Facade contractors need a robot that climbs a rope and washes glass curtain walls, so that nobody hangs outside. It works up and down a drop, wets, scrubs and dries the glass, and must not drip on people below. Its crew takes it to the roof or forecourt in a service lift. The glass is wet, soapy and gritty, in rain and sun. Operators need a stop that leaves the robot hanging safely.

This is a professional machine in the middle of its market: cost matters, but after safety and uptime. The maker has a general sheet-metal, machining and assembly shop. Its suppliers cover castings, forgings, extrusions, plastics, rubber, springs, electronics and finishing.

| Need | Target or limit |
|---|---|
| Output | 200 robots a year |
| Rope, given | 11 mm, from an EN 795 roof anchor; drops to 100 m |
| Travel, loaded | at least 10 m/min |
| Cleaned strip | at least 850 mm wide |
| Glass left unwiped at top and bottom of a drop | at most 150 mm |
| Work between stops | 2 h, on 9 litres of water |
| Supply | 48 V DC; mean draw at most 1000 W |
| Mass, dry | at most 90 kg |
| Width | passes between raised frames 1100 mm apart |
| Length, and depth off the glass | at most 1550 and 420 mm |
| Steps in the glass | up to 5 mm |
| Wind, approaching and working | 10 m/s |
| Failure of the drive | no run down the rope; structure bears a 6 kN arrest |
| Electrics | IP65 |

# The design

**What hangs on the rope**

I size the lift at the mass limit: 90 kg dry plus 9 kg of water is 971 N. Seals, tyres and brushes will drag on the glass; I allow 150 N, so the rope pulls 1.12 kN.

A drum on board must store 100 m of 11 mm rope, which is 9.5 litres of solid rope, more than the water, and its torque changes with every layer. So the robot carries a traction sheave that grips the rope and lets the tail run out. Rope length then adds no torque, though the hanging tail adds its weight to the pull on the rope above.

Power could come down a cable. At 48 V and 1000 W that is 21 A, and 100 m of twin 10 mm² copper weighs 18 kg. A 48 V, 50 Ah battery weighs 14 kg and holds 2.4 kWh against the 2 kWh needed, so the battery goes on board.

**Gripping a soapy rope**

The sheave has a 110 mm pitch diameter and a 24° V groove, with about 220° of wrap. A sprung pulley pinches the rope in the groove where the tail leaves. Its two springs give about 800 N on new rope, and I estimate 695 N on rope worn to 10 mm. With soapy friction of 0.1, the V multiplies grip by 1/sin 12° = 4.8. The pinch holds 695 × 0.1 × 4.8 = 334 N, and the wrap raises that 6.4 times to 2.1 kN. On a flat rim the same pinch and wrap would hold about 100 N.

The load needs 1.12 kN × 0.055 m = 62 N m. A size 50 worm reducer, 80:1, is rated at 65. Its 750 W servo turns the sheave at 37.5 rpm, or 13 m/min. The sheave's key takes 5 kN on a flank 24 by 3 mm, or 69 MPa. The shaft's far end runs in a sealed 6004 bearing. The sheave is turned from 7075 and hard anodised. A worm wastes power, so an 80 mm fan blows on reducer and servo; I estimate a 30 K rise.

For threading, a lever turns an eccentric under the pulley and draws it back 8.4 mm on its sprung pin, which follows by up to 4 mm. Shut, the lever lies 12° past centre, on the side to which a pull on the tail turns it.

The servo's brake is no help if the rope slips in the groove, so two further devices act on the rope itself. A pair of ribbed cams on a 12° spiral is held open by a solenoid fed through the stop loop; without power its spring shuts them. Above them hangs a bought centrifugal arrester that needs no electricity.

Both sit between two 6 mm 6061 cheeks carried on two 25 mm cross bars. An arrest of 6 kN acts about 60 mm farther off the glass than the bars' middle, and they stand 118 mm apart. Each bar takes 3 kN directly and 3.1 kN from the couple, nearly square to it, together 4.7 kN on the worse one. Half of that at 146 mm bends it with 340 N m, or 220 MPa. That is under half the yield of 7075; 6061 would leave a factor of only about 1.25. Each M8 end screw sees 2.3 kN, about 64 MPa in shear.

Above the sheave the rope leans 3.5° toward the glass, so its eye stands 150 mm off. I estimate the centre of mass at 149 mm dry and 155 full, so with a short tail the robot hangs nearly parallel to the wall.

**Staying on the glass**

Fans alone could press the robot on, but two 1000 W fans flat out for 2 h use 4 kWh. Suction cups hold cheaply but must first reach the glass. I use both: two 110 mm ducted fans push with 50 N to seat eight cups, then throttle back. At 0.1 bar each cup pulls 113 N over its 120 mm bore, about 900 N in all.

The cups slide while they hold, since stepping feet would halt the wiping. Each seals on a filled PTFE ring vulcanised to an EPDM lip. The lip's web is only 1.2 mm thick, so it gives, and most of the pull passes through the stem into the tyres; I estimate 30 N left on the ring. The lip's rim turns up 6.4 mm above the ring's sole, to ride over a 5 mm step. Check valves shut off a leaking cup.

Four 180 mm wheels carry that pull, about 166 N each. That bends the axle's 14 mm end with 9.6 N m, or 36 MPa before the keyway and the belt's pull are allowed for. One gear motor a side drives its lower axle directly and the upper one through a toothed belt. Its 15 N m gives 167 N at the tyre, more than the whole drag. Four sprung feelers at the corners tell the controller where the glass ends.

**Wiping both ways, to both ends**

One bar in the middle of the 880 mm chassis would leave some 400 mm unreached at each end of the drop, and one at an end would leave more at the other. I put one at each end, 1160 mm apart, of one design turned half round. Each has a 950 mm brush and two 964 mm blade sets on a rocker, so the trailing set wipes in either direction.

Two springs press a bar on the glass with 20 N, and it floats 15 mm. Even at a friction of 1 the brush then needs 0.64 N m, and its motor gives 1.2. The rocker needs about 0.9 N m to press a blade down and gets 5.1 through its gears. Two 150 N actuators lift each bar against 40 N of spring.

Each squeegee runs behind a notched strip, with suction between the two. The blower takes 400 l/min and draws only dry air from a separator, which drains back to the tank. The hood's long edges pass 18 mm off the glass and alone would let spray out, so a rubber skirt on each ends 6 mm off it, clear of a 5 mm step. Twenty-six nozzles give 0.55 l/min, one second in three: 22 litres in 2 h. Nine litres last if 59% comes back.

**Making two hundred**

Chassis, walls, deck and wings are laser-cut, folded 5052, with clinch nuts where the sheet is too thin to tap. Castings would need tools for large shapes at 200 a year. Cover and pods are formed from ASA, with 7° and 5° of draft. The bar's hood is a 6063 extrusion, because its water channel, screw ports and ribs all run lengthwise. Wheel centres and suction tees, 800 of each a year, justify simple moulds and carry draft. The tank is rotomoulded HDPE with 14 mm corners. The few printed pieces are small guards, hooks and catches.

Each bar has its own board, so only two supply wires and an RS-485 pair cross to it. Looms leave the control box through potted glands and mostly end in sealed plugs. The stop button drops the drive relay and the rope lock, while the vacuum pumps stay live.

Assembly starts with wheels, wings and cups on the open chassis, then deck and control box. The hoist is built aside and lowered in, and the upper wall slides over its horns. Bars, fans, looms, tank, battery and covers follow. In service the hatch lifts off over the battery, a bar's idle plate slides off to release brush and blades, and cup lips pull off by hand.

**The reckoning**

- Output: not shown. The processes suit 200 a year, but the shop's hours per robot have to be worked out. Cost: not costed; to be worked out with them.
- Rope and 100 m drops: the hoist stores no rope, so length does not limit it. Seating the cups at the top of a full drop is missed: at about 80 g/m the tail weighs 8 kg and pulls some 170 mm outside the eye, or 13 N m, while the fans tip the upper cups in about the lower wheels with 50 N × 0.238 m = 12 N m. Stronger fans, set higher, must cure this; until then, on long drops the robot must start near the foot, and go back there should its cups let go.
- Travel: 12 m/min in work against 10, but not shown at full load: the reducer's rating is only 5% above a torque that includes my guess at drag. A loaded run must settle it, or the next size replace it.
- Strip: met, 950 mm brushed against 850.
- Unwiped ends: 64 mm with the hose loops against the sill. Whether the range sensors stop the robot within the remaining 86 mm is to be tested.
- Two hours: a new battery's 2.4 kWh covers the 2 needed, but aged to 80% it holds 1.9, so a larger pack or an earlier replacement has to be worked out; the water is to be tested, since I assume two thirds returns.
- Supply: 48 V met. The mean draw adds up to 1000 W with no margin; to be tested.
- Mass: met. My budget is 73 kg, but adding up the pieces gives about 81, against 90.
- Size: met, 1025 wide, or about 1030 over the end plates' screw heads, against 1100; 1377 long against 1550, 368 deep against 420. Whether the service lift takes that, and 81 kg, must be asked of the buyer.
- Steps: the cups clear 5 mm; suction and wiping across a step are to be tested. Higher frames are not passed.
- Wind: met while working, as 10 m/s lifts with 85 N against 900. Missed on approach: after feelers and cup springs the fans have 50 × 0.238 − 21 × 0.31 = 5.4 N m spare about the lower wheels, good for about 4.5 m/s with a short tail, and a full tank takes most of that. The stronger fans must be sized for this too. Until then the crew at the foot must press it on by hand, above its middle, until the cups hold, with 85 + 21 − 50 = 56 N at 10 m/s; out of their reach the wind sensor must make the robot wait.
- Drive failure: cross bars bear the 6 kN by calculation, and end screws in shear alone; the screws with their preload, and the chassis walls round them, have to be worked out. Cheeks, lock and arrester are to be tested, the last two on wet rope.
- Safe stop: drives off and rope lock shut; its hold is to be tested with the lock.
- Grit and sun: wear of cup rings and blades, scratches on the glass and the battery's heat under the cover are to be tested.
- Drips: missed. The lower vacuum pump sends the water that the cups take in out through the lower wall, and some of the spray is lost under the skirts and at the hoods' ends. That pump must empty into the separator instead, at a little cost in suction; the separator's port for it, and the hose's way up past deck and looms, have to be worked out. What the skirts catch is to be tested.
- IP65: missed at the battery's plug, the breaker's studs and the backs of stop button and key switch, the rest to be tested. The boxes are rated, but I have no rating yet for battery, servo, wheel motors, ducted fans, lock solenoid, lift actuators, pumps, blower, radio and the wind, vacuum, level and proximity sensors, and the battery's plug is not sealed. A sealed pair rated for the pack's current must replace it, and the other open terminals need sealed covers.

The trade-off I like least is the single rope. Lock and arrester both hold it, and neither helps if it is cut, so the ground below must be closed off. The arrester must move to a second rope on an anchor of its own; that rope's way past hoist and bars, and a 6 kN pull beside the middle, have to be worked out. The model below has neither this nor the changes named in the reckoning yet, and it can't be released without the second rope, the stronger fans, the sealed battery plug and terminals, and the cure for the drips. The reducer also works close to its rating at the mass limit, and the drive relay's rating and footprint need checking against its data sheet.

design.py (build123d, millimetres) builds the pieces and their assembly, and ends with product, the parts list, where each made piece names the folder of its shop programs. Its other words: bodies: what moves as one, the first standing still; joins: how the copies of a body hold; joints: a tree, each at 0 in the pose drawn; stops: copies that meet at the end of a range; couples: gears, screws, belts and cables; springs: their two ends; cables: drawn only; order: each copy with the way it comes from, and how far; show: about six seconds of the product at work; stands: false if it is held, hung or bolted down; mounted: what a wall, door or bench holds; yearly: how many are made in a year; spec: the ratings, loads, sizes and flows of such a product; drives: what moves each axis; tools: tool points with their payload; harnesses: wires and cables with their ends, holds and runs, cut to length. Part 1 of 5:

FILE: design.py
"""Rope-climbing facade cleaning robot: hoist, four wheels, two ducted fans, eight suction cups and two cleaning bars.

Pieces are laid out in the robot's own frame: x across the facade, y up it, and z = h, the height off the glass. HUNG stands that frame on the wall.
"""
import math
from collections import defaultdict
from functools import cache, partial

from build123d import *


HANG_Z = 1377 / 2  # the robot's middle above the floor, at the foot of its climb
TUB_X, TUB_Y, FLOOR_H, TUB_TOP = 170, 440, 50, 260  # half width, half length, underside and rim of the chassis
SHEET, THIN, THICK = 3, 2, 4
BEND_R = {1.5: 2, THIN: 2.5, SHEET: 4, THICK: 5}
WALL_X, WALL_Y, FLOOR_TOP = TUB_X - SHEET, TUB_Y - SHEET, FLOOR_H + SHEET
BAR_Y, BAR_LENGTH, BAR_WIDTH, BAR_TOP = 580, 1025, 110, 95
WHEEL_Y, WHEEL_D, WHEEL_W = 310, 180, 44
FAN_AT, FAN_BORE = (325, -72), 110
ROPE_D, ROPE_H = 11, 165
LIFT, ROCK, CUP_TRAVEL, FEELER_TRAVEL = 23, 10, 8, 13  # strokes
PRESS = 2  # how far brushes, blades and cups give as they press on the glass
BAR_REACH, BAR_FLOAT, FEELER_REACH = 9, 15, 6  # how far bars and feelers reach past the tyres, and how far a bar floats back from there

HUNG = Pos(0, 0, HANG_Z) * Rot(90, 0, 0)
SIDES = (1, -1)
X, Y, Z = Vector(1, 0, 0), Vector(0, 1, 0), Vector(0, 0, 1)
G18, G38, G38_LENGTH = 9.73, 16.66, 10  # ISO 228 pipe threads G1/8 and G3/8
PITCH = {3: 0.5, 4: 0.7, 5: 0.8, 6: 1, 8: 1.25, 10: 1, 12: 1, 16: 1.5, 18: 1, 20: 1.5, 22: 1.5, G18: 0.907, G38: 1.337}
SENSOR_PITCH, GLAND_PITCH = 1, 1.5  # IEC 60947-5-2 sensor barrels, EN 60423 cable entries
CLEAR = {3: 3.4, 4: 4.5, 5: 5.5, 6: 6.6, 8: 9}
CLINCH = {4: (5.4, 7.9, 2), 5: (6.4, 8.7, 2), 6: (8.7, 11, 4)}  # hole, body, height
CUT = Mode.SUBTRACT
BENT, BAR, PROFILE, STAINLESS, ACETAL = "aluminium 5052-H32", "aluminium 6061-T6", "aluminium 6063-T6", "stainless steel 303", "acetal (POM)"
DARK, BLACK, PALE, WHITE, BLUE = "#2c2f36 anodised aluminium", "#202226 plastic", "#dfe1e3 anodised aluminium", "#f0f2f2 plastic", "#1f48b8 plastic"


# ---------------------------------------------------------------- features
def sin(degrees):
    return math.sin(math.radians(degrees))


def cos(degrees):
    return math.cos(math.radians(degrees))


def tan(degrees):
    return math.tan(math.radians(degrees))


def at(x, y, z, out=Z, across=None):
    """A place on a face, its z pointing out of the face."""
    return Plane((x, y, z), x_dir=across or (Y if abs(out.X) > 0.9 else X), z_dir=out).location


def normal(place):
    return place.z_axis.direction


def circle_of(d, count, start=45):
    return [(d / 2 * cos(start + 360 * k / count), d / 2 * sin(start + 360 * k / count)) for k in range(count)]


def both_sides(half):
    return [*half, *[(-p[0], *p[1:]) for p in reversed(half)]]


def behind(places, depth):
    """The same holes, seen from the far side."""
    return [p * Pos(0, 0, -depth) * Rot(180, 0, 0) for p in places]


def sunk(places, depth):
    return [p * Pos(0, 0, -depth) for p in places]


def rounded_path(corners, closed=True):
    """Lines and arcs through corners (x, y) or (x, y, radius)."""
    points, stations = [Vector(c[0], c[1]) for c in corners], []
    for k, (p, c) in enumerate(zip(points, corners)):
        if len(c) < 3 or not c[2]:
            stations.append((p, None, p))
            continue
        a, b = (points[k - 1] - p).normalized(), (points[(k + 1) % len(points)] - p).normalized()
        half = math.acos(a.dot(b)) / 2
        reach = c[2] / math.tan(half)
        stations.append((p + a * reach, p + (a + b).normalized() * (c[2] / math.sin(half) - c[2]), p + b * reach))
    edges = []
    for k, (start, middle, end) in enumerate(stations):
        if middle is not None:
            edges.append(Edge.make_three_point_arc(start, middle, end))
        following = stations[(k + 1) % len(stations)][0]
        if (closed or k < len(stations) - 1) and (following - end).length > 1e-6:
            edges.append(Edge.make_line(end, following))
    return Wire(edges)


def outline(corners):
    face = Face(rounded_path(corners))
    return face if face.normal_at().Z > 0 else Face(rounded_path(corners[::-1]))


def oblong(x0, x1, y0, y1, r=0):
    return [(x0, y0, r), (x1, y0, r), (x1, y1, r), (x0, y1, r)]


def pad(corners, z0, z1, on=Location(), mode=Mode.ADD):
    """Extrudes an outline from z0 to z1 of the place "on"."""
    extrude(on * Pos(0, 0, z0) * outline(corners), amount=z1 - z0, dir=normal(on), mode=mode)


def boss(d, z0, z1, on=Location(), mode=Mode.ADD):
    with Locations(on * Pos(0, 0, (z0 + z1) / 2)):
        Cylinder(d / 2, abs(z1 - z0), mode=mode)


def holes(places, d, depth, above=0):
    with Locations(*sunk(places, (depth - above) / 2)):
        Cylinder(d / 2, depth + above, mode=CUT)


def drilled(places, d, depth):
    """Blind holes that end in the drill's point."""
    holes(places, d, depth)
    point = d / 2 / tan(59)
    with Locations(*sunk(places, depth + point / 2)):
        Cone(0, d / 2, point, mode=CUT)


def tap_drill(d, pitch=None):
    per_mm = 20 if d < 14 else 4
    return round((d - (pitch or PITCH[d])) * per_mm) / per_mm


def tapped(places, d, depth):
    holes(places, d, depth)
    drilled(places, tap_drill(d), depth + 3 * PITCH[d])


def turn(outside, inside=(), on=Location(), mode=Mode.ADD):
    """Revolves the profiles (diameter, z), both listed with z rising."""
    inside = inside or [(0, outside[0][1]), (0, outside[-1][1])]
    section = outline([(p[0] / 2, *p[1:]) for p in [*outside, *reversed(inside)]])
    revolve(on * Rot(90, 0, 0) * section, on.z_axis, mode=mode)


def steps(start, *lands, edge=0.5):
    """The profile of lands (diameter, end), chamfered at both ends; a bore takes a negative edge."""
    profile = [(lands[0][0] - 2 * edge, start), (lands[0][0], start + abs(edge))]
    for (d, z), (following, _) in zip(lands, lands[1:]):
        profile += [(d, z), (following, z)]
    d, z = lands[-1]
    return profile + [(d, z - abs(edge)), (d - 2 * edge, z)]


def plain(d, z0, z1):
    return [(d, z0), (d, z1)]


def hexagon(flats):
    return circle_of(flats / cos(30), 6, 0)


def knee(t):
    """What a square bend takes from each leg."""
    return t + BEND_R[t]


def flange(on, a, b, t, shape, angle=90):
    """Folds a flange on the edge a to b (clockwise) of the sheet that lies on "on". shape: its flat length, or its outline. Returns the flange's place."""
    edge = Vector(*b) - Vector(*a)
    root = on * Pos(*a) * Rot(0, 0, math.degrees(math.atan2(edge.Y, edge.X)))
    centre = Pos(0, 0, knee(t) if angle > 0 else -BEND_R[t])
    axis = (root * centre).x_axis
    revolve(root * Rot(90, 0, 0) * outline(oblong(0, edge.length, 0, t)), axis if angle > 0 else axis.reverse(), abs(angle))
    leg = root * centre * Rot(angle, 0, 0) * centre.inverse()
    pad(shape if isinstance(shape, list) else [(0, 0), (edge.length, 0), (edge.length, shape, 4), (0, shape, 4)], 0, t, leg)
    return leg


ALONG_X = Plane.YZ.location  # sketch in y and h, extrude along x
ALONG_Y = Plane.ZX.location  # sketch in h and x, extrude along y

# ---------------------------------------------------------------- the list of pieces
PIECES, MAKERS = {}, {}


def listed(entry):
    def enter(maker):
        folder = maker.__name__.removeprefix("make_")
        name = folder.replace("_", " ").capitalize()
        PIECES[name] = entry if "bought" in entry else {"folder": folder, **entry}
        MAKERS[name] = cache(maker)
        return MAKERS[name]
    return enter


def made(material, finish, **more):
    return listed({"material": material, "finish": finish, **more})


def bought(name, material, finish, grams, **more):
    return listed({"bought": name, "material": material, "finish": finish, "grams": grams, **more})


def threads(places, d, depth, male=False, pitch=None):
    return [{"male": male, "d": d, "pitch": pitch or PITCH[d], "from": list(p.position), "to": list(p.position - normal(p) * depth)} for p in places]


# ---------------------------------------------------------------- standard parts
# Screws that have no lock nut go in with threadlocker; nozzles, plugs and fittings with thread sealant; bearings are stainless and sealed on both sides
CAP_HEAD = {3: (5.5, 2.5), 4: (7, 3), 5: (8.5, 4), 6: (10, 5), 8: (13, 6)}  # ISO 4762: head, key
BUTTON_HEAD = {3: (5.7, 2), 4: (7.6, 2.5), 5: (9.5, 3), 6: (10.5, 4), 8: (14, 5)}  # ISO 7380
BEARINGS = {"6001": (12, 17.1, 28, 8), "6004": (20, 27, 42, 12), "61906": (30, 35.2, 47, 9)}  # bore, inner ring, outside, width
CIRCLIPS = {14: (13.4, 1, 18), 20: (19, 1.2, 24.5), 21: (20, 1.2, 25.5), 25: (23.9, 1.2, 30)}  # DIN 471: groove, thickness, outside


def standard(name, entry, maker):
    PIECES[name], MAKERS[name] = {"finish": "stainless steel", "material": "stainless steel 304", **entry}, maker
    return name


def make_screw(d, length, button):
    head, key = (BUTTON_HEAD if button else CAP_HEAD)[d]
    high = 0.55 * d if button else d
    crown = [(head, 0.15 * high), (0.8 * head, 0.72 * high, d / 2), (1.25 * key, high)] if button else [(head, 0.9 * d), (0.9 * head, d)]
    with BuildPart() as screw:
        turn([(0.78 * d, -length), (d, 0.11 * d - length), (d, 0), (head, 0), *crown])
        pad(hexagon(key), 0.45 * high, high, mode=CUT)
    return screw.part


def cap_screw(d, length):
    return standard(f"Cap screw M{d}x{length}", {"bought": f"ISO4762 M{d}x{length}"}, partial(make_screw, d, length, False))


def button_screw(d, length):
    return standard(f"Button screw M{d}x{length}", {"bought": f"ISO7380 M{d}x{length}"}, partial(make_screw, d, length, True))


def make_set_screw(d, length):
    with BuildPart() as screw:
        turn([(0.8 * d, -length), (d, 0.1 * d - length), (d, 0)])
        pad(hexagon(d / 2), -0.4 * length, 0, mode=CUT)
    return screw.part


def set_screw(d, length):
    return standard(f"Set screw M{d}x{length}", {"bought": f"ISO4026 M{d}x{length}"}, partial(make_set_screw, d, length))


def make_nut(d, flats, high, collar=0):
    with BuildPart() as nut:
        pad(hexagon(flats), 0, high)
        if collar:
            boss(0.9 * flats, high, collar)
        boss(d, 0, high + collar, mode=CUT)
    return nut.part


def lock_nut(d):
    return standard(f"Lock nut M{d}", {"bought": f"ISO10511 M{d}"}, partial(make_nut, d, *{4: (7, 3.2, 5), 5: (8, 4.7, 6.2), 6: (10, 5.2, 7), 8: (13, 6.8, 9.2)}[d]))


def panel_nut(d):
    pitch = SENSOR_PITCH if d < 20 else PITCH[d]
    entry = {"bought": f"nylon panel nut M{d} x {pitch}", "material": "PA6", "finish": BLACK, "grams": 2, "threads": threads([Pos(0, 0, 5)], d, 5, pitch=pitch)}
    return standard(f"Panel nut M{d}", entry, partial(make_nut, d, {8: 13, 12: 17, 18: 24, 20: 27, 22: 27}[d], 5))


def make_round(outside, inside=()):
    with BuildPart() as piece:
        turn(outside, inside)
    return piece.part


def clinch_nut(d):
    hole, body, high = CLINCH[d]
    return standard(f"Clinch nut M{d}", {"bought": f"CLINCH M{d}"}, partial(make_round, plain(hole, -0.9, 0) + plain(body, 0, high), plain(d, -0.9, high)))


def bearing(size, sold_as=None):
    bore, ring, outside, width = BEARINGS[size]
    entry = {"bought": sold_as or f"BEARING {size}", "material": "stainless steel 420"}
    return [standard(f"Bearing {size} {name}", entry, partial(make_round, plain(d1, 0, width), plain(d0, 0, width)))
            for name, d0, d1 in (("outer", ring + 0.1, outside), ("inner", bore, ring))]


def dowel(d, length):
    return standard(f"Dowel {d}x{length}", {"bought": f"ISO2338 {d}x{length}"}, partial(make_round, steps(0, (d, length), edge=d / 10)))


def make_circlip(groove, thick, outside):
    with BuildPart() as clip:
        turn(plain(outside, 0, thick), plain(groove, 0, thick))
        pad(oblong(-outside, 0, -1, 1), 0, thick, mode=CUT)
    return clip.part


def circlip(d):
    entry = {"bought": f"shaft circlip DIN 471 {d} x {CIRCLIPS[d][1]}", "material": "stainless spring steel 301", "grams": round(d * d / 330, 1)}
    return standard(f"Circlip {d}", entry, partial(make_circlip, *CIRCLIPS[d]))


def key_outline(wide, z0, z1):
    """A round-ended key or its seat, seen along x."""
    return oblong(-wide / 2, wide / 2, z0, z1, wide / 2)


def make_key(wide, high, length):
    with BuildPart() as key:
        pad(key_outline(wide, 0, length), 0, high, ALONG_X)
    return key.part


def parallel_key(wide, high, length):
    entry = {"bought": f"parallel key DIN 6885 A {wide} x {high} x {length}", "grams": round(wide * high * length * 0.0076, 1)}
    return standard(f"Key {wide}x{length}", entry, partial(make_key, wide, high, length))


def make_spring(wire, outer, fitted_length, **_):
    return make_round(plain(outer, 0, fitted_length), plain(outer - 2 * wire, 0, fitted_length))


def make_pulley(teeth, outside, groove, deep, face, rim, cheek, hub, hub_length, bore, keyway=0, screw=0):
    length = hub_length + face + 2 * cheek
    with BuildPart() as pulley:
        turn(steps(0, (hub, hub_length), (rim, hub_length + cheek), (outside, length - cheek), (rim, length), edge=0.3), plain(bore, 0, length))
        with BuildSketch(Plane.XY.offset(hub_length + cheek)):
            with PolarLocations(outside / 2, teeth):
                SlotOverall(2 * deep, groove)
        extrude(amount=face, mode=CUT)
        if keyway:
            pad(oblong(0, bore / 2 + 2.3, -keyway / 2, keyway / 2), 0, length, mode=CUT)
        if screw:
            holes([at(hub / 2, 0, hub_length / 2, X)], screw, hub / 2)
    return pulley.part


def make_belt(centres, pulley, wide, back):
    with BuildPart() as belt:
        with BuildSketch():
            with Locations((centres / 2, 0)):
                SlotCenterToCenter(centres, pulley + 2 * back)
                SlotCenterToCenter(centres, pulley, mode=CUT)
        extrude(amount=wide / 2, both=True)
    return belt.part


def make_hose(path, outside, bore):
    with BuildPart() as hose:
        with BuildSketch(Plane(path @ 0, z_dir=path % 0)):
            Circle(outside / 2)
            Circle(bore / 2, mode=CUT)
        sweep(path=path)
    return hose.part


def make_elbow(thread, length, hose, bore, high, reach):
    """A swivel elbow: the thread points down, the hose goes on from +x."""
    with BuildPart() as elbow:
        boss(thread, -length, 0)
        pad(hexagon(round(thread + 3)), 0, 5)
        boss(hose + 5, 5, high + hose / 2 + 4)
        boss(hose + 4, 0, reach, at(0, 0, high, X))
        boss(bore + 0.4, -length, high + bore * 0.6, mode=CUT)
        boss(bore, 0, reach, at(0, 0, high, X), CUT)
    return elbow.part


ELBOW = (14, 21)  # height and reach of the mouth


@bought("push-in elbow G1/8, 6 mm tube, swivelling, 10 bar", "PBT", BLACK, 13, threads=threads([Location()], G18, 6, True))
def make_push_in_elbow():
    return make_elbow(G18, 6, 6, 4, *ELBOW)


@bought("adhesive cable tie mount 19 x 19", "PA6", BLACK, 1)
def make_tie_mount():
    with BuildPart() as mount:
        pad(oblong(-9.5, 9.5, -9.5, 9.5, 2), 0, 1.5)
        pad(oblong(-5, 5, -3, 3), 1.5, 5)
        pad(oblong(-2.6, 2.6, -3, 3), 1.5, 3.5, mode=CUT)
    return mount.part


# ---------------------------------------------------------------- covers
SKIN = 3  # wall of the formed shells
COVER_RIM, COVER_TOP, CROWN_R, COVER_DRAFT, COVER_EDGE_R = 262, 320, 1700, 7, 8
# Half of the cover's rim, from the visor to the hump: x, y, corner radius
COVER_PLAN = [(38, -494, 16), (48, -452, 10), (140, -446, 60), (176, -426, 30), (311, 152, 18), (228, 222, 190), (170, 496, 45)]
# Its ridge: y, h, radius
COVER_RIDGE = [(-530, 304, 0), (-310, COVER_TOP, 1500), (318, COVER_TOP, 45), (366, 354, 55), (450, 350, 90), (530, 284, 0)]
ROPE_SLOT = oblong(-32, 32, 330, 426, 12)
CAP_Y, CAP_D, NECK_D = -350, 100, 93
KNOB_AT = (226, 158)
COVER_SCREW_X, COVER_SCREW_Y = 189, (232, 70, -228)
HATCH_PLAN = [(198, -182, 10), (198, -24, 10), (174, -4, 10), (174, 205, 30), (138, 268, 12), (74, 268, 6), (64, 298, 8)]
HATCH_OPENING = [(158, -170, 16), (158, 200, 30), (128, 252, 16)]
CATCH_AT, CATCH_D, CATCH_H = [(103, 282, 180), (-103, 282, 180), (92, -188, 0), (-92, -188, 0)], 19, 7
HATCH_NOTCHES = [(x, y - (CATCH_H + 1) * (y > 0)) for x, y, _ in CATCH_AT]  # the lower hubs locate the hatch, and the upper ones leave it room to come off its hook
HOOK_Y, HOOK_DEEP = 268, 12
HOOK_SLOT = oblong(-30, 30, HOOK_Y, HOOK_Y + 20, 8)
GRIP_AT = [(x, y - (39 if y > 0 else 24)) for x, y, _ in CATCH_AT]
VISOR_DRAINS = [(s * 9, -468) for s in SIDES]
GILL, GILLS = (26, 4), [(146 - 4 * k, 176 - 33 * k) for k in range(6)]
POD_RIM, POD_TOP, POD_DRAFT, POD_EDGE_R, FLANK_TOP = 135, 236, 5, 40, COVER_RIM - 1
POD_PLAN = [(60, -228, 55), (372, -228, 62), (414, -125, 200), (414, 60, 300), (396, 168, 75), (318, 208, 90), (60, 208, 55)]
FLANK_PLAN = [(100, -398, 22), (192, -398, 22), (318, 152, 26), (262, 200, 26), (100, 200, 22)]
POD_SCREWS = [(196, 168), (272, 120), (196, -175)]
POD_HOSE_HOLE, POD_SCREW_HOLE, FAN_HOLE, CAP_HOLE = 22, 6, FAN_BORE + 10, NECK_D + 5
POD_VENT = oblong(346, 394, 14, 42, 8)  # in the right pod only
POD_HOSE_AT = [(244, -226, 153), (228, 206, 170)]  # where the hoses leave for the bars


def inset(corners, by):
    """The corners of an anticlockwise outline, moved inward."""
    points, moved = [Vector(c[0], c[1]) for c in corners], []
    for k, (p, c) in enumerate(zip(points, corners)):
        a, b = (p - points[k - 1]).normalized(), (points[(k + 1) % len(points)] - p).normalized()
        q = p + Vector(-a.Y - b.Y, a.X + b.X) * (by / (1 + a.dot(b)))
        moved.append((q.X, q.Y, c[2] - by * math.copysign(1, a.cross(b).Z)))
    return moved


def drafted(plan, rim, low, high, draft, wall):
    """A tapered body whose outline at h = rim is plan."""
    return Solid.make_loft([Pos(0, 0, h) * rounded_path(inset(plan, wall / cos(draft) + (h - rim) * tan(draft))) for h in (low, high)], ruled=True)


def top_rim(body, low):
    """The edges between a body's walls and its roof."""
    walls = [f for f in body.faces() if min(v.Z for v in f.vertices()) < low + 0.1]
    of_walls = {e for f in walls for e in f.edges()}
    return [e for f in body.faces() if f not in walls for e in f.edges() if e in of_walls]


@cache
def cover_body(wall=0, low=COVER_RIM):
    ridge = Plane.YZ * rounded_path(COVER_RIDGE, closed=False)
    across = Plane(ridge @ 0, x_dir=(-1, 0, 0), z_dir=ridge % 0)
    crown = across * Pos(0, -CROWN_R) * Edge.make_circle(CROWN_R - wall, start_angle=79, end_angle=101)
    roof = Shell.sweep(Wire([crown]), ridge)
    body = min(split(drafted(both_sides(COVER_PLAN), COVER_RIM, low, 362 - 2 * wall, COVER_DRAFT, wall), roof, Keep.BOTH, mode=Mode.PRIVATE).solids(), key=lambda s: s.center().Z)
    return body.fillet(COVER_EDGE_R - wall, top_rim(body, low))


def on_crown(x, y, lift=0):
    """A place on the cover's crown, z pointing out of it."""
    return Pos(0, y, COVER_TOP - CROWN_R) * Rot(0, math.degrees(math.asin(x / CROWN_R)), 0) * Pos(0, 0, CROWN_R + lift)


COVER_SCREWS = [(s * COVER_SCREW_X, y) for s in SIDES for y in COVER_SCREW_Y]
COVER_HOLES = [*[(*p, 5) for p in COVER_SCREWS], *[(*p[:2], 4.5) for p in CATCH_AT], *[(s * KNOB_AT[0], KNOB_AT[1], 12.5) for s in SIDES]]


@made("ASA", WHITE)
def make_cover():
    outer, room = cover_body(), cover_body(SKIN, COVER_RIM - 1)
    with BuildPart() as cover:
        add(outer)
        add(room, mode=CUT)
        with BuildSketch(Plane.XY.offset(COVER_RIM)):
            add(outline(both_sides(HATCH_OPENING)))
            add(outline(ROPE_SLOT))
            add(outline(HOOK_SLOT))
            with Locations(*VISOR_DRAINS):
                Circle(2.5)
            with Locations((0, CAP_Y)):
                Circle(CAP_HOLE / 2)
        extrude(amount=120, mode=CUT)
        for x, y, d in COVER_HOLES:
            with Locations(on_crown(x, y)):
                Cylinder(d / 2, 4 * SKIN, mode=CUT)
    return cover.part


@made("ASA", WHITE)
def make_hatch():
    with BuildPart() as hatch:
        with BuildSketch(Plane.XY.offset(COVER_RIM)):
            add(outline(both_sides(HATCH_PLAN)))
            with Locations(*both_sides(GILLS)):
                SlotOverall(*GILL, mode=CUT)
            with Locations(*HATCH_NOTCHES):
                Circle(CATCH_D / 2 + 0.7, mode=CUT)
        extrude(amount=100)
        with BuildSketch(Plane.XZ):
            with Locations((0, COVER_TOP - CROWN_R)):
                Circle(CROWN_R + SKIN)
                Circle(CROWN_R, mode=CUT)
        extrude(amount=400, both=True, mode=Mode.INTERSECT)
    return hatch.part


@made("ASA", WHITE)
def make_hatch_hook():
    """A cleat: the hatch hangs on it while its catches are open, and lifts off upward and outward"""
    root = SKIN + 0.3
    with BuildPart() as hook:
        pad([(root, 0), (root - HOOK_DEEP, -HOOK_DEEP, 1), (root + 14 - HOOK_DEEP, -HOOK_DEEP, 1), (root + 13, -1), (root + 13, 0)], -15, 15, ALONG_X)
    return hook.part


@made("ASA", WHITE)
def make_grip_strip():
    """Below each catch; the hatch is lifted by the upper two."""
    with BuildPart() as strip:
        pad(oblong(-23, 23, -7, 7, 3), 0, SKIN)
    return strip.part


@cache
def pod_body(wall=0, low=POD_RIM):
    """The dome over a fan, and the flank that runs under the cover's edge."""
    along, across, crest = 950, 700, (255, 45)
    arc = Plane.XZ * Pos(crest[0], along - across) * Edge.make_circle(across - wall, start_angle=72, end_angle=110)
    roof = Pos(0, crest[1], POD_TOP - along) * Face.revolve(Rot(-15, 0, 0) * arc, 36, Axis.X)
    dome = min(split(drafted(POD_PLAN, POD_RIM, low, POD_TOP + 10, POD_DRAFT, wall), roof, Keep.BOTH, mode=Mode.PRIVATE).solids(), key=lambda s: s.center().Z)
    flank = drafted(FLANK_PLAN, POD_RIM, low, FLANK_TOP - wall, POD_DRAFT, wall)
    return dome.fillet(POD_EDGE_R - wall, top_rim(dome, low)).fuse(flank.fillet(7 - wall, top_rim(flank, low)))


@cache
def pod_shell():
    outer, room = pod_body(), pod_body(SKIN, POD_RIM - 1)
    with BuildPart() as pod:
        add(outer)
        add(room, mode=CUT)
        split(bisect_by=Plane.YZ.offset(TUB_X + 1))
        with BuildSketch(Plane.XY.offset(POD_RIM)):
            with Locations(FAN_AT):
                Circle(FAN_HOLE / 2)
            with Locations(*POD_SCREWS):
                Circle(POD_SCREW_HOLE / 2)
        extrude(amount=150, mode=CUT)
        holes([at(*p, Y * math.copysign(1, p[1])) for p in POD_HOSE_AT], POD_HOSE_HOLE, 16, 6)
    return pod.part


@made("ASA", BLUE)
def make_right_pod():
    shell = pod_shell()
    with BuildPart() as pod:
        add(shell)
        pad(POD_VENT, POD_RIM, POD_TOP, mode=CUT)
    return pod.part


@made("ASA", BLUE)
def make_left_pod():
    return mirror(pod_shell(), Plane.YZ)


@made("ASA", WHITE)
def make_hatch_catch():
    """A turn button: its screw seats on a sleeve and holds it on a foam washer, and half a turn takes its nose off the hatch."""
    with BuildPart() as catch:
        pad(both_sides([(5, -4), (24, 1, 5), (24, 22, 5)]), SKIN + 0.3, CATCH_H)
        boss(CATCH_D, 1.4, CATCH_H)
        chamfer(catch.edges().group_by(Axis.Z)[-1], 1)
        boss(6.4, 0, CATCH_H, mode=CUT)
    return catch.part


@bought("EPDM foam washer 6.2 x 18 x 2", "foam", "black rubber", 0.1)
def make_friction_washer():
    return make_round(plain(18, 0, 2), plain(6.2, 0, 2))


@bought("round spacer 6 x 4.2 x 7", "stainless steel 304", "stainless steel", 0.8)
def make_catch_sleeve():
    return make_round(plain(6, 0, CATCH_H), plain(4.2, 0, CATCH_H))


PILLAR_D, PILLAR_LENGTH = 12, FLANK_TOP - SKIN - FLOOR_TOP


@made(BAR, "aluminium")
def make_pod_pillar():
    with BuildPart() as pillar:
        boss(PILLAR_D, 0, PILLAR_LENGTH)
        tapped([at(0, 0, PILLAR_LENGTH), at(0, 0, 0, -Z)], 5, 12)
    return pillar.part


STUD = threads([Location()], 12, 12, True)


@bought("ultrasonic wind sensor 58 mm, 24 V, RS-485, M12 stud", "ASA", "#8d9092 plastic", 120, threads=STUD)
def make_wind_sensor():
    return make_round([*plain(12, -12, 0), *plain(58, 0, 22), *plain(24, 26, 34), (58, 36), (58, 50, 10), (20, 50)])


@bought("radio and video link in a puck antenna 50 mm, 24 V, M12 stud", "ASA", "#3c4046 plastic", 80, threads=STUD)
def make_radio_puck():
    return make_round([*plain(12, -12, 0), (50, 0), (48, 20, 10), (16, 20)])


# ---------------------------------------------------------------- chassis
AXLE_H, TAKE_UP = WHEEL_D / 2, 2
HUB_BOLTS = circle_of(70, 4)  # 60 mm planetary gearbox flange
CUPS = [(s * 95, y) for s in SIDES for y in (225, 75, -75, -225)]
STRUT_Y = (-195, 145)
DECK_TOP, DECK_Y, DECK_SCREW_H, DECK_SCREW_Y = 125, (-398, 222), 139, (-380, -60, *STRUT_Y)
TRAY_TOP, TRAY_Y, TRAY_SCREW_H, TRAY_SCREW_Y = 215, (-157.5, 222), 229, (-130, 182)
END_SCREW_Y, END_SCREW_H = 415, (123, 168, 240)
CROSS_BARS, CROSS_BAR_D = [(256, 100), (372, 80)], 25
WING_SCREW_H, WING_SCREW_Y = 72, (-195, 10, 130)
PUMP_AT, PUMP_FEET = (50, 172), [(-45, 0), (45, 0)]  # feed pump and separator, on the walls inside the pods
EXHAUST_AT, EXHAUST = (262, 165), (35, 29)  # the blower's air leaves through the left wall
COOLER_AT, COOLER_BORE, COOLER_FEET = (332, 205), 76, [(s * 71.5 / 2, t * 71.5 / 2) for s in SIDES for t in SIDES]  # 80 mm fan frame, on the right wall
GRILLE_SLOT, GRILLE_PITCH = 6, 9
BREAKER_AT, BREAKER_FEET, BREAKER_ROCKER = (340, 205), [(-30, 0), (30, 0)], oblong(-18, 18, 10, 28, 3)  # it is worked from outside
BREAKER = at(-WALL_X, *BREAKER_AT, X)
LOOM_H, LOOM_Y = 176, {1: -85, -1: -125}
LOW_LOOM_AT = (-15, 104)
HOSE_WINDOW = oblong(-375, -160, 160, 240, 15)
CABLE_WAYS = {s: oblong(s * 138 - 18, s * 138 + 18, -195, 20, 12) for s in SIDES}  # in the deck
MANIFOLD_SCREWS = [(0, s * 38) for s in SIDES]
VACUUM_PUMP_Y, VACUUM_PUMP_FEET = 184, [(-18, -35), (18, 35)]
FLAT_X = TUB_X - knee(SHEET)
TAB_HOLES = [on_crown(*p, -SKIN - 0.05) for p in COVER_SCREWS]


def on_wall(s, points, proud=0):
    return [at(s * (TUB_X + proud), y, h, X * s) for y, h in points]


def around(centre, points):
    return [(centre[0] + a, centre[1] + b) for a, b in points]


def under_floor(points):
    return [at(x, y, FLOOR_H, -Z) for x, y in points]


@made(BENT, DARK)
def make_chassis():
    floor, foot, lean = Pos(0, 0, FLOOR_H), FLOOR_H + knee(SHEET), math.degrees(math.asin(COVER_SCREW_X / CROWN_R))
    post = COVER_TOP - CROWN_R + (CROWN_R - SKIN - 0.05 - knee(SHEET) - (TUB_X + BEND_R[SHEET]) * sin(lean)) / cos(lean) - foot
    rim = TUB_TOP - foot
    with BuildPart() as chassis:
        pad(oblong(-FLAT_X, FLAT_X, -TUB_Y, TUB_Y), 0, SHEET, floor)
        for s in SIDES:
            wall = flange(floor, (s * FLAT_X, s * TUB_Y), (s * FLAT_X, -s * TUB_Y), SHEET, rim)
            for u in [TUB_Y - s * y for y in COVER_SCREW_Y]:  # posts with tabs, for the cover
                pad([(u - 22, rim), (u + 22, rim), (u + 12, post - 12), (u + 12, post), (u - 12, post), (u - 12, post - 12)], 0, SHEET, wall)
                flange(wall, (u - 12, post), (u + 12, post), SHEET, 23, -90 - lean)
            for d, points in ((50.2, [(0, 0)]), (CLEAR[5], HUB_BOLTS)):
                holes(on_wall(s, around((-WHEEL_Y, AXLE_H), points)), d, SHEET)
                for y, h in around((WHEEL_Y, AXLE_H), points):  # the upper axle slides to tension the belt
                    pad(oblong(y - d / 2 - TAKE_UP, y + d / 2 + TAKE_UP, h - d / 2, h + d / 2, d / 2), s * TUB_X - 5, s * TUB_X + 5, ALONG_X, CUT)
            for d, points in (
                    (22, [(LOOM_Y[s], LOOM_H), LOW_LOOM_AT, PUMP_AT]), (CLEAR[8], CROSS_BARS), (CLEAR[5], around(PUMP_AT, PUMP_FEET)),
                    (CLEAR[6], [(t * END_SCREW_Y, h) for t in SIDES for h in END_SCREW_H] + [(y, WING_SCREW_H) for y in WING_SCREW_Y]),
                    (CLEAR[5], [(y, DECK_SCREW_H) for y in DECK_SCREW_Y] + [(y, TRAY_SCREW_H) for y in TRAY_SCREW_Y])):
                holes(on_wall(s, points), d, SHEET)
            for window in (HOSE_WINDOW, oblong(-105, 160, 205, 245, 15)):  # lightening windows behind the pods
                pad(window, s * TUB_X - 5, s * TUB_X + 5, ALONG_X, CUT)
            pad(oblong(-125, 125, s * 345 - 60, s * 345 + 60, 20), 0, SHEET, floor, CUT)
            holes(under_floor(around((0, s * VACUUM_PUMP_Y), VACUUM_PUMP_FEET)), CLEAR[4], SHEET)
        holes(on_wall(-1, around(BREAKER_AT, BREAKER_FEET)), CLEAR[5], SHEET)
        pad(inset(BREAKER_ROCKER, -0.5), -SHEET, 0, BREAKER, CUT)
        holes(on_wall(-1, [EXHAUST_AT]), EXHAUST[0] + 1, SHEET)
        holes(on_wall(1, around(COOLER_AT, COOLER_FEET)), CLEAR[4], SHEET)
        for v in [GRILLE_PITCH * (k + 0.5) for k in range(-4, 4)]:
            half, r = round(math.sqrt(COOLER_BORE ** 2 / 4 - v * v)), GRILLE_SLOT / 2
            pad(oblong(-half, half, v - r, v + r, r), -SHEET, 0, on_wall(1, [COOLER_AT])[0], CUT)
        holes(TAB_HOLES, CLINCH[4][0], SHEET + 1, 1)
        holes(under_floor(CUPS), 20.3, SHEET)
        holes(under_floor(MANIFOLD_SCREWS), CLEAR[5], SHEET)
    return chassis.part


ACTUATOR_X, ACTUATOR_Y, ACTUATOR_SCREW_H, ACTUATOR_LEAD_H = 140, 460, (158, 242), 192
CHEEK_X, CHEEK_T, HORN_H, HORN_PLAY = 18, 6, (126, 198), 0.4  # the hoist's cheeks, whose horns pass through the upper wall
CHEEK_OUT = CHEEK_X + CHEEK_T
SHEAVE_R = 55  # at the rope's middle
SHEAVE_AT = (310, ROPE_H + SHEAVE_R)
# Above the sheave the rope leans toward the glass, so that its eye stands over the centre of mass and the robot hangs parallel to the facade
ROPE_LEAN = 3.5
LEAN = Pos(*SHEAVE_AT) * Rot(0, 0, -ROPE_LEAN) * Pos(*SHEAVE_AT).inverse()
CAMERA_H, CAMERA_FEET, DRAIN_AT = 236, (-16, 16), (16, 72)


def leaned(*points):
    return [tuple((LEAN * Pos(*p)).position)[:2] for p in points]


ROPE_HOLE = (0, leaned((TUB_Y, ROPE_H))[0][1])
STRIPPER_NOTCH = oblong(-6, 6, TUB_TOP - 11, TUB_TOP + 2, 2)  # in the upper wall's rim, under the cover


def on_end(points, proud=0):
    return [at(x, TUB_Y + proud, h, Y) for x, h in points]


def end_wall(*own_holes, slots=()):
    low, half = FLOOR_H + 8, WALL_X - knee(SHEET)
    web = at(0, TUB_Y, 0, -Y)
    with BuildPart() as wall:
        pad(oblong(-half, half, low, TUB_TOP), 0, SHEET, web)
        flange(web, (half, TUB_TOP), (half, low), SHEET, 33)
        flange(web, (-half, low), (-half, TUB_TOP), SHEET, 33)
        for s in SIDES:
            holes(on_wall(s, [(END_SCREW_Y, h) for h in END_SCREW_H], -SHEET), CLINCH[6][0], SHEET)
            holes(on_end([(s * ACTUATOR_X, h) for h in ACTUATOR_SCREW_H]), CLEAR[5], SHEET)
            holes(on_end([(s * ACTUATOR_X, ACTUATOR_LEAD_H)]), 11, SHEET)
        for d, points in own_holes:
            holes(on_end(points), d, SHEET)
        for slot in slots:
            pad(slot, 0, SHEET, web, CUT)
    return wall.part


@made(BENT, DARK)
def make_upper_wall():
    middle, half = CHEEK_X + CHEEK_T / 2, CHEEK_T / 2 + HORN_PLAY
    horns = [oblong(s * middle - half, s * middle + half, HORN_H[0] - HORN_PLAY, HORN_H[1] + HORN_PLAY, 1) for s in SIDES]
    return end_wall((22, [ROPE_HOLE]), slots=[*horns, STRIPPER_NOTCH])


@made(BENT, DARK)
def make_lower_wall():
    return end_wall((11, [(0, CAMERA_H)]), (12.3, [DRAIN_AT]), (CLEAR[4], [(x, CAMERA_H) for x in CAMERA_FEET]))


SHELF_X = WALL_X - knee(THIN)
BOX_AT, BOX = (0, -68), (224, 190, 72)  # control box
BOX_FEET = [(s * 80, t * 102) for s in SIDES for t in SIDES]
STRAP_Y, STRAP_SCREW_X = (-216, -268), 152
BLOWER_AT, BLOWER_FEET = (-108, 160), [(-30, -52), (30, 52)]
BATTERY, BATTERY_Y, LEDGE_X, LEDGE_LIP = (270, 380, 90), 30, 60, 11
BATTERY_FEET = [(s * 145, t * 150) for s in SIDES for t in SIDES]


def shelf(top, span, screw_h, screw_y):
    """A sheet between the chassis walls, with a flange for each."""
    under = Pos(0, 0, top - THIN)
    pad(oblong(-SHELF_X, SHELF_X, *span), 0, THIN, under)
    for s in SIDES:
        flange(under, (s * SHELF_X, span[s > 0]), (s * SHELF_X, span[s < 0]), THIN, 21)
        holes(on_wall(s, [(y, screw_h) for y in screw_y], -SHEET), CLINCH[5][0], THIN)
    return under


DECK_NUTS = around(BOX_AT, BOX_FEET) + around(BLOWER_AT, BLOWER_FEET) + [(s * STRAP_SCREW_X, y) for s in SIDES for y in STRAP_Y]


@made(BENT, "aluminium")
def make_deck():
    with BuildPart() as deck:
        under = shelf(DECK_TOP, DECK_Y, DECK_SCREW_H, DECK_SCREW_Y)
        holes([at(*p, DECK_TOP) for p in DECK_NUTS], CLINCH[4][0], THIN)
        for window in (oblong(-100, 100, -365, -205, 20), oblong(-85, 85, -145, 10, 20), oblong(-35, 130, 60, 195, 20)):
            pad(window, 0, THIN, under, CUT)
        for s in SIDES:
            pad(CABLE_WAYS[s], 0, THIN, under, CUT)
    return deck.part


@made(BENT, "aluminium")
def make_battery_tray():
    with BuildPart() as tray:
        under = shelf(TRAY_TOP, (TRAY_Y[0] + 5, TRAY_Y[1]), TRAY_SCREW_H, TRAY_SCREW_Y)
        pad(oblong(-LEDGE_X, LEDGE_X, TRAY_Y[0], TRAY_Y[0] + 5), 0, THIN, under)
        reach = BATTERY[2] + 1 - 2 * BEND_R[THIN]  # the battery stands on this ledge, behind its lip, until it is lifted out
        ledge = flange(under, (LEDGE_X, TRAY_Y[0]), (-LEDGE_X, TRAY_Y[0]), THIN, oblong(0, 2 * LEDGE_X, 0, reach))
        flange(ledge, (0, reach), (2 * LEDGE_X, reach), THIN, LEDGE_LIP - BEND_R[THIN])
        holes([at(*p, TRAY_TOP) for p in around((0, BATTERY_Y), BATTERY_FEET)], CLINCH[6][0], THIN)
        for y, right in ((-115, 110), (50, 5)):  # it is shut over the hoist's servo
            pad(oblong(-110, right, y, y + 135, 20), 0, THIN, under, CUT)
    return tray.part


@bought("self-adhesive heat shield 120 x 175 x 1.5, glass mat faced with foil", "fabric", "aluminium", 25)
def make_heat_shield():
    with BuildPart() as mat:
        pad(oblong(10, 130, TRAY_Y[1] - 175, TRAY_Y[1]), -1.5, 0)
    return mat.part


@bought("camera module 1080p, IP67, 24 V", "aluminium", BLACK, 90, threads=threads([at(x, 0, 0, -Z) for x in CAMERA_FEET], 4, 8))
def make_camera():
    with BuildPart() as camera:
        pad(oblong(-22, 22, -18, 18, 5), 0, 30)
        turn([*plain(24, 30, 38), (18, 38), (10, 41)])
        boss(9, -5, 0)
        holes([at(x, 0, 0, -Z) for x in CAMERA_FEET], 4, 9)
    return camera.part


# ---------------------------------------------------------------- wings, fans and outriggers
WING_MID, WING_HALF, WING_X, SKIRT_TOP = -12, 196, 410, POD_RIM - 2
ROOT_AT, OUTRIGGER_ANGLE, OUTRIGGER_LENGTH, LINK_W, LINK_T, LINK_BRIDGE = (394, 232), 26, 170, 38, 5, 48
SPAR_W, SPAR_H, SPAR_HALF = 12, 40, 249  # a spar joins the two outriggers of a side, and two struts brace it to the deck
SPAR_TOP, STRUT_W, STRUT_SLOPE = FLOOR_TOP + SPAR_H, 24, 17
ROOT_SPACING, FEELER_BOLTS = (8, -22), [(0, 21), (0, -21)]
ROOT_BOLTS = {t: [(ROOT_AT[0], WING_MID + t * (ROOT_AT[1] + k)) for k in ROOT_SPACING] for t in SIDES}
SPAR_BOLTS = ROOT_BOLTS[1] + ROOT_BOLTS[-1] + [(ROOT_AT[0], y) for y in STRUT_Y]
FAN_BOLTS = circle_of(134, 4)
ESC_AT, ESC_FEET = (207, -80), [(0, -44), (0, 44)]
PANEL_H, STOP_Y, KEY_Y, SIDE_SONAR_Y = 110, -6, -106, 38


def outrigger(s, t):
    """Where an outrigger crosses the spar, x pointing to the feeler."""
    return Pos(s * ROOT_AT[0], WING_MID + t * ROOT_AT[1], 0) * Rot(0, 0, t * (90 - s * OUTRIGGER_ANGLE))


def wing(panel_holes):
    floor, inner, outer, edge = Pos(0, 0, FLOOR_H), TUB_X + knee(SHEET), WING_X - knee(SHEET), ROOT_AT[0] + SPAR_W / 2
    low, high, skirt = WING_MID - WING_HALF, WING_MID + WING_HALF, SKIRT_TOP - FLOOR_H - knee(SHEET)
    ear = [(335, WING_HALF), (335, WING_HALF - 6), (345, WING_HALF - 6), (379, SPAR_HALF + 1, 5), (edge, SPAR_HALF + 1, 2)]
    with BuildPart() as plate:
        pad([(inner, low), *[(x, WING_MID - y, *r) for x, y, *r in ear], (edge, -130), (outer, -130), (outer, 70), (edge, 70),
             *[(x, WING_MID + y, *r) for x, y, *r in ear[::-1]], (inner, high)], 0, SHEET, floor)
        flange(floor, (inner, low), (inner, high), SHEET, 28)
        flange(floor, (outer, 70), (outer, -130), SHEET, skirt)
        flange(floor, (268, high), (335, high), SHEET, skirt)
        flange(floor, (335, low), (268, low), SHEET, skirt)
        holes(on_wall(1, [(y, WING_SCREW_H) for y in WING_SCREW_Y], SHEET), CLINCH[6][0], SHEET)
        holes(under_floor([FAN_AT]), FAN_BORE + 10, SHEET)
        holes(under_floor(around(FAN_AT, FAN_BOLTS) + around(ESC_AT, ESC_FEET)), CLEAR[4], SHEET)
        holes(under_floor(POD_SCREWS + SPAR_BOLTS), CLEAR[5], SHEET)
        for y, d in panel_holes:
            holes([at(WING_X, y, PANEL_H, X)], d, SHEET)
    return plate.part


@made(BENT, DARK)
def make_right_wing():
    return wing([(SIDE_SONAR_Y, 18.3), (STOP_Y, 22.3), (KEY_Y, 22.3)])  # IEC 60947 panel holes


@made(BENT, DARK)
def make_left_wing():
    return mirror(wing([(SIDE_SONAR_Y, 18.3)]), Plane.YZ)


FAN = "electric ducted fan 110 mm with guards, brushless motor 48 V 1000 W, 25 N"
DUCT_H, ROTOR_Z, FAN_LEAD_Z = 152, (70, 96), AXLE_H - FLOOR_TOP


@bought(FAN, "PA6-GF30", "#15161a plastic", 560, threads=threads([at(*p, 0, -Z) for p in FAN_BOLTS], 4, 8))
def make_fan_duct():
    with BuildPart() as duct:
        turn([*plain(FAN_BORE + 14, 0, 6), *plain(FAN_BORE + 6, 12, DUCT_H)], [(FAN_BORE + 10, 0), *plain(FAN_BORE, 10, DUCT_H)])
        for p in FAN_BOLTS:
            boss(13, 0, 8, Pos(*p))
        holes([at(*p, 8) for p in FAN_BOLTS], 4, 8)
        for k in range(3):  # stator vanes, and the spokes of the inlet guard
            for z0, z1 in ((112, DUCT_H), (10, 13)):
                pad(oblong(-FAN_BORE / 2 - 1, FAN_BORE / 2 + 1, -1, 1), z0, z1, Rot(0, 0, 60 * k))
        for d, z in [(d, 10) for d in (22, 44, 66, 88)] + [(d, DUCT_H - 3) for d in (66, 88)]:
            turn(plain(d + 1.5, z, z + 3), plain(d - 1.5, z, z + 3))
        boss(46, ROTOR_Z[1] + 1, DUCT_H + 8)
        boss(8.1, ROTOR_Z[1], 140, mode=CUT)
        for s in SIDES:
            boss(12, 0, 4, at(s * (FAN_BORE / 2 + 1), 0, FAN_LEAD_Z, X * s))
    return duct.part


@bought(FAN, "PA6-GF30", "#2a2c30 plastic", 170)
def make_fan_rotor():
    with BuildPart() as rotor:
        turn([(8, ROTOR_Z[0] - 24), (46, ROTOR_Z[0] - 10, 14), (46, ROTOR_Z[1]), *plain(8, ROTOR_Z[1], 139.9)])
        with Locations(*[Rot(0, 0, 40 * k) * Pos(37, 0, sum(ROTOR_Z) / 2) * Rot(42, 0, 0) for k in range(9)]):
            Box(32, 26, 1.6)
    return rotor.part


@bought(FAN, "aluminium", "#e89a3c anodised aluminium", 25)
def make_fan_cone():
    return make_round([(46, DUCT_H + 8), (44, DUCT_H + 34, 20), (6, DUCT_H + 44)])


@bought("brushless speed controller 48 V 40 A, IP67", "aluminium", "#33363c anodised aluminium", 110, threads=threads([at(*p, 0, -Z) for p in ESC_FEET], 4, 8))
def make_fan_controller():
    with BuildPart() as esc:
        pad(oblong(-18, 18, -38, 38, 3), 0, 18)
        pad(oblong(-8, 8, -50, 50, 4), 0, 8)
        holes([at(*p, 8) for p in ESC_FEET], 4, 8)
    return esc.part


@made(BAR, "#1d2438 anodised aluminium")
def make_outrigger_link():
    with BuildPart() as link:
        pad(oblong(-30, OUTRIGGER_LENGTH, -LINK_W / 2, LINK_W / 2, 4), 0, LINK_T)
        boss(60, 0, LINK_T, Pos(OUTRIGGER_LENGTH, 0))
        for x0, x1 in ((22, LINK_BRIDGE - 4), (LINK_BRIDGE + 4, OUTRIGGER_LENGTH - 40)):
            pad(oblong(x0, x1, -8, 8, 8), 0, LINK_T, mode=CUT)
        holes([Rot(0, 0, OUTRIGGER_ANGLE) * Pos(k, 0, LINK_T) for k in ROOT_SPACING], CLEAR[5], LINK_T)
        holes([at(*p, LINK_T) for p in around((OUTRIGGER_LENGTH, 0), FEELER_BOLTS)], CLEAR[5], LINK_T)
        holes([at(OUTRIGGER_LENGTH, 0, LINK_T)], 10.4, LINK_T)
    return link.part


@made(BAR, DARK)
def make_side_spar():
    with BuildPart() as spar:
        pad(oblong(-SPAR_W / 2, SPAR_W / 2, WING_MID - SPAR_HALF, WING_MID + SPAR_HALF), 0, SPAR_H)
        holes([at(0, y, SPAR_H) for _, y in SPAR_BOLTS], CLEAR[5], SPAR_H)
    return spar.part


@made(BENT, DARK)
def make_wing_strut():
    foot, heel, half = Pos(0, 0, SPAR_TOP), ROOT_AT[0] - 12, STRUT_W / 2
    run = (heel - TUB_X - knee(THICK) - (knee(THICK) + BEND_R[THICK]) * sin(STRUT_SLOPE)) / cos(STRUT_SLOPE)
    with BuildPart() as strut:
        pad([(heel, -half), (heel + 20, -half, 4), (heel + 20, half, 4), (heel, half)], 0, THICK, foot)
        slope = flange(foot, (heel, -half), (heel, half), THICK, oblong(0, STRUT_W, 0, run), STRUT_SLOPE)
        flange(slope, (0, run), (STRUT_W, run), THICK, 18, -90 - STRUT_SLOPE)
        holes([at(ROOT_AT[0], 0, SPAR_TOP + THICK), *on_wall(1, [(0, DECK_SCREW_H)], THICK)], CLEAR[5], THICK)
    return strut.part


# A feeler: the glass pushes the skid in, and the sensor sees the stem's collar
SKID_H, COLLAR_TOP, FEELER_SEAT = FLOOR_H - LINK_T - FEELER_TRAVEL, FLOOR_H + 11, 87
FEELER_SENSOR_H = COLLAR_TOP + 4  # the collar just clears the sensor's face off the glass, and covers three quarters of it on the glass
FEELER_PORT = at(-36, 0, FEELER_SENSOR_H, -X)
FEELER_BORE = 17  # the sensor is set flush with it, 0.5 off the collar
FEELER_HEAD = steps(FLOOR_H, (72, SPAR_TOP), edge=5), steps(FLOOR_H, (FEELER_BORE, FEELER_SEAT), (10.1, SPAR_TOP), edge=-0.5)
FEELER_SKID = [*[(d, z - FEELER_REACH) for d, z in ((44, 0), (86, 12), (86, 17), (80, 20), (20, 20))], (20, SKID_H)]
FEELER_STEM = steps(SKID_H - 19, (8, SKID_H - 2.5), (6.2, SKID_H), (10, FLOOR_H), (16, COLLAR_TOP), (10, 102), edge=0.8)
FEELER_SPRING = {"wire": 0.7, "outer": 11.8, "active_coils": 10, "free_length": 34, "fitted_length": FEELER_SEAT - COLLAR_TOP}  # 2 N on the glass


@made(ACETAL, BLACK, threads=threads([FEELER_PORT], 8, 27, pitch=SENSOR_PITCH))
def make_feeler_head():
    with BuildPart() as head:
        turn(*FEELER_HEAD)
        holes([at(*p, SPAR_TOP) for p in FEELER_BOLTS], CLEAR[5], SPAR_TOP - FLOOR_H)
        holes([FEELER_PORT], 8, 36)
    return head.part


@made(ACETAL, "#34373d plastic", threads=threads([at(0, 0, SKID_H)], 8, 21))
def make_feeler_skid():
    with BuildPart() as skid:
        turn(FEELER_SKID)
        tapped([at(0, 0, SKID_H)], 8, 21)
    return skid.part


@made(STAINLESS, "stainless steel", threads=threads([at(0, 0, SKID_H - 2.5)], 8, 16.5, True))
def make_feeler_stem():
    return make_round(FEELER_STEM)


@made("stainless steel 304", "stainless steel")
def make_feeler_spring():
    return make_spring(**FEELER_SPRING)


@bought("inductive proximity sensor M8 x 1, 40 long, range 2 mm, 24 V PNP", "stainless steel 303", "stainless steel", 14, threads=threads([at(0, 0, 33)], 8, 33, True, SENSOR_PITCH))
def make_feeler_sensor():
    return make_round(plain(8, 0, 33) + plain(6, 33, 40))

@bought("ultrasonic range sensor M18, 24 V, IP67", "PBT", BLACK, 35, threads=threads([Location()], 18, 22, True))
def make_range_sensor():
    return make_round([*plain(8, -27, -22), *plain(18, -22, 0), *plain(26, 0, 9), (20, 9), (16, 7)])


@bought("emergency stop button 22 mm, 30 mm head, twist release, 1 NC, IP65", "PA6", "red plastic", 45, threads=threads([Location()], 22, 13, True))
def make_stop_button():
    return make_round([*plain(20, -34, -13), *plain(22, -13, 0), *plain(29, 0, 8), *plain(18, 8, 15), (30, 15), (30, 28, 5), (10, 30)])


@bought("key switch 22 mm, 1 NO, IP65", "PA6", BLACK, 45, threads=threads([Location()], 22, 13, True))
def make_key_switch():
    with BuildPart() as switch:
        turn([*plain(20, -20, -13), *plain(22, -13, 0), *plain(29, 0, 8), (20, 12)])
        pad(oblong(-12, 12, 11, 36, 6), -2, 2, ALONG_X)
    return switch.part


# ---------------------------------------------------------------- wheel drives: z runs outward from the chassis wall
HOUSING = steps(-SHEET, (50, 0), (84, 8), (55, 58)), steps(-SHEET, (42.02, 18.05), (37, 45.95), (42.02, 58), edge=-0.5)  # H7: the outer rings slide in, with retaining compound
AXLE_BEARING_Z, PULLEY_Z, HUB_Z, TYRE_Z = (6, 46), 62, (90, 124), 98
AXLE = steps(1, (25, 6), (20.01, 58), (19, 59.3), (20.01, PULLEY_Z), (13.98, HUB_Z[1] - 0.5))
AXLE_KEY_Z = (66, 116)
KEYWAY_RELIEF = at(10, 0, 21, X)  # the blind keyway runs out into this hole
HTD5 = {"teeth": 30, "outside": 46.6, "groove": 3.1, "deep": 2.2, "face": 17, "rim": 51, "cheek": 1.5, "hub": 33, "hub_length": 8, "bore": 14, "keyway": 5}
WHEEL_MOTOR = "brushless planetary gear motor 60 mm, 48 V 100 W, 100:1, 15 N m, with encoder and CAN driver"
RIM_D, WEB_Z, WHEEL_RIB_Z = 162, 112, (TYRE_Z + 2, HUB_Z[1] - 1)
NIP_GUARD_R, NIP_GUARD_X, NIP_GUARD_Z, NIP_GUARD_WALL, NIP_GUARD_DRAFT = 30.4, 45, (24, 94), 2.5, 0.6
NIP_GUARD_SCREW = at(0.05 - NIP_GUARD_R, 0, 32, -X)


@made(BAR, DARK)
def make_axle_housing():
    with BuildPart() as housing:
        turn(*HOUSING)
        holes([at(*p, 8) for p in HUB_BOLTS], CLEAR[5], 8)
        holes([NIP_GUARD_SCREW], 4, 14)
    return housing.part


AXLE_SPACER = steps(AXLE_BEARING_Z[0] + 12, (25, AXLE_BEARING_Z[1]), edge=0.3), steps(AXLE_BEARING_Z[0] + 12, (20.2, AXLE_BEARING_Z[1]), edge=-0.3)


@made(BAR, "aluminium")
def make_axle_spacer():
    return make_round(*AXLE_SPACER)


def nip_guard_body(wall=0):
    r, (low, top) = NIP_GUARD_R - wall, NIP_GUARD_Z
    with BuildPart() as body:
        with BuildSketch(Plane.XY.offset(low)):
            Circle(r)
            Rectangle(NIP_GUARD_X + wall, 2 * r, align=(Align.MIN, Align.CENTER))
        extrude(amount=top - wall - low, taper=NIP_GUARD_DRAFT)
    return body.part


def nip_guard_blank():
    outer, room, roof = nip_guard_body(), nip_guard_body(NIP_GUARD_WALL), NIP_GUARD_Z[1] - NIP_GUARD_WALL
    with BuildPart() as guard:
        add(outer)
        add(room, mode=CUT)
        with BuildSketch(Plane.XY.offset(roof)):  # a tongue between the belt's strands
            with Locations((NIP_GUARD_X - 3, 0)):
                Rectangle(NIP_GUARD_WALL, 36)
        extrude(amount=PULLEY_Z - roof, taper=NIP_GUARD_DRAFT)
        boss(31, roof, NIP_GUARD_Z[1], mode=CUT)
    return guard.part


@made("ASA", BLACK)
def make_nip_guard():
    """It sits on the axle housing and keeps fingers from where the belt runs onto its pulley."""
    blank = nip_guard_blank()
    with BuildPart() as guard:
        add(blank)
        holes([NIP_GUARD_SCREW], CLEAR[4], 4, 1)
    return guard.part


@made(STAINLESS, "stainless steel")
def make_axle():
    with BuildPart() as axle:
        turn(AXLE)
        drilled([at(0, 0, 1, -Z)], 12, 24)
        pad(oblong(0, 7.8, -2, 2), 1, 21, mode=CUT)  # DIN 6885 keyways
        pad(key_outline(5, *AXLE_KEY_Z), 4, 8, ALONG_X, CUT)
        holes([KEYWAY_RELIEF], 5, 6)
        tapped([at(0, 0, AXLE[-1][1])], 6, 16)
    return axle.part
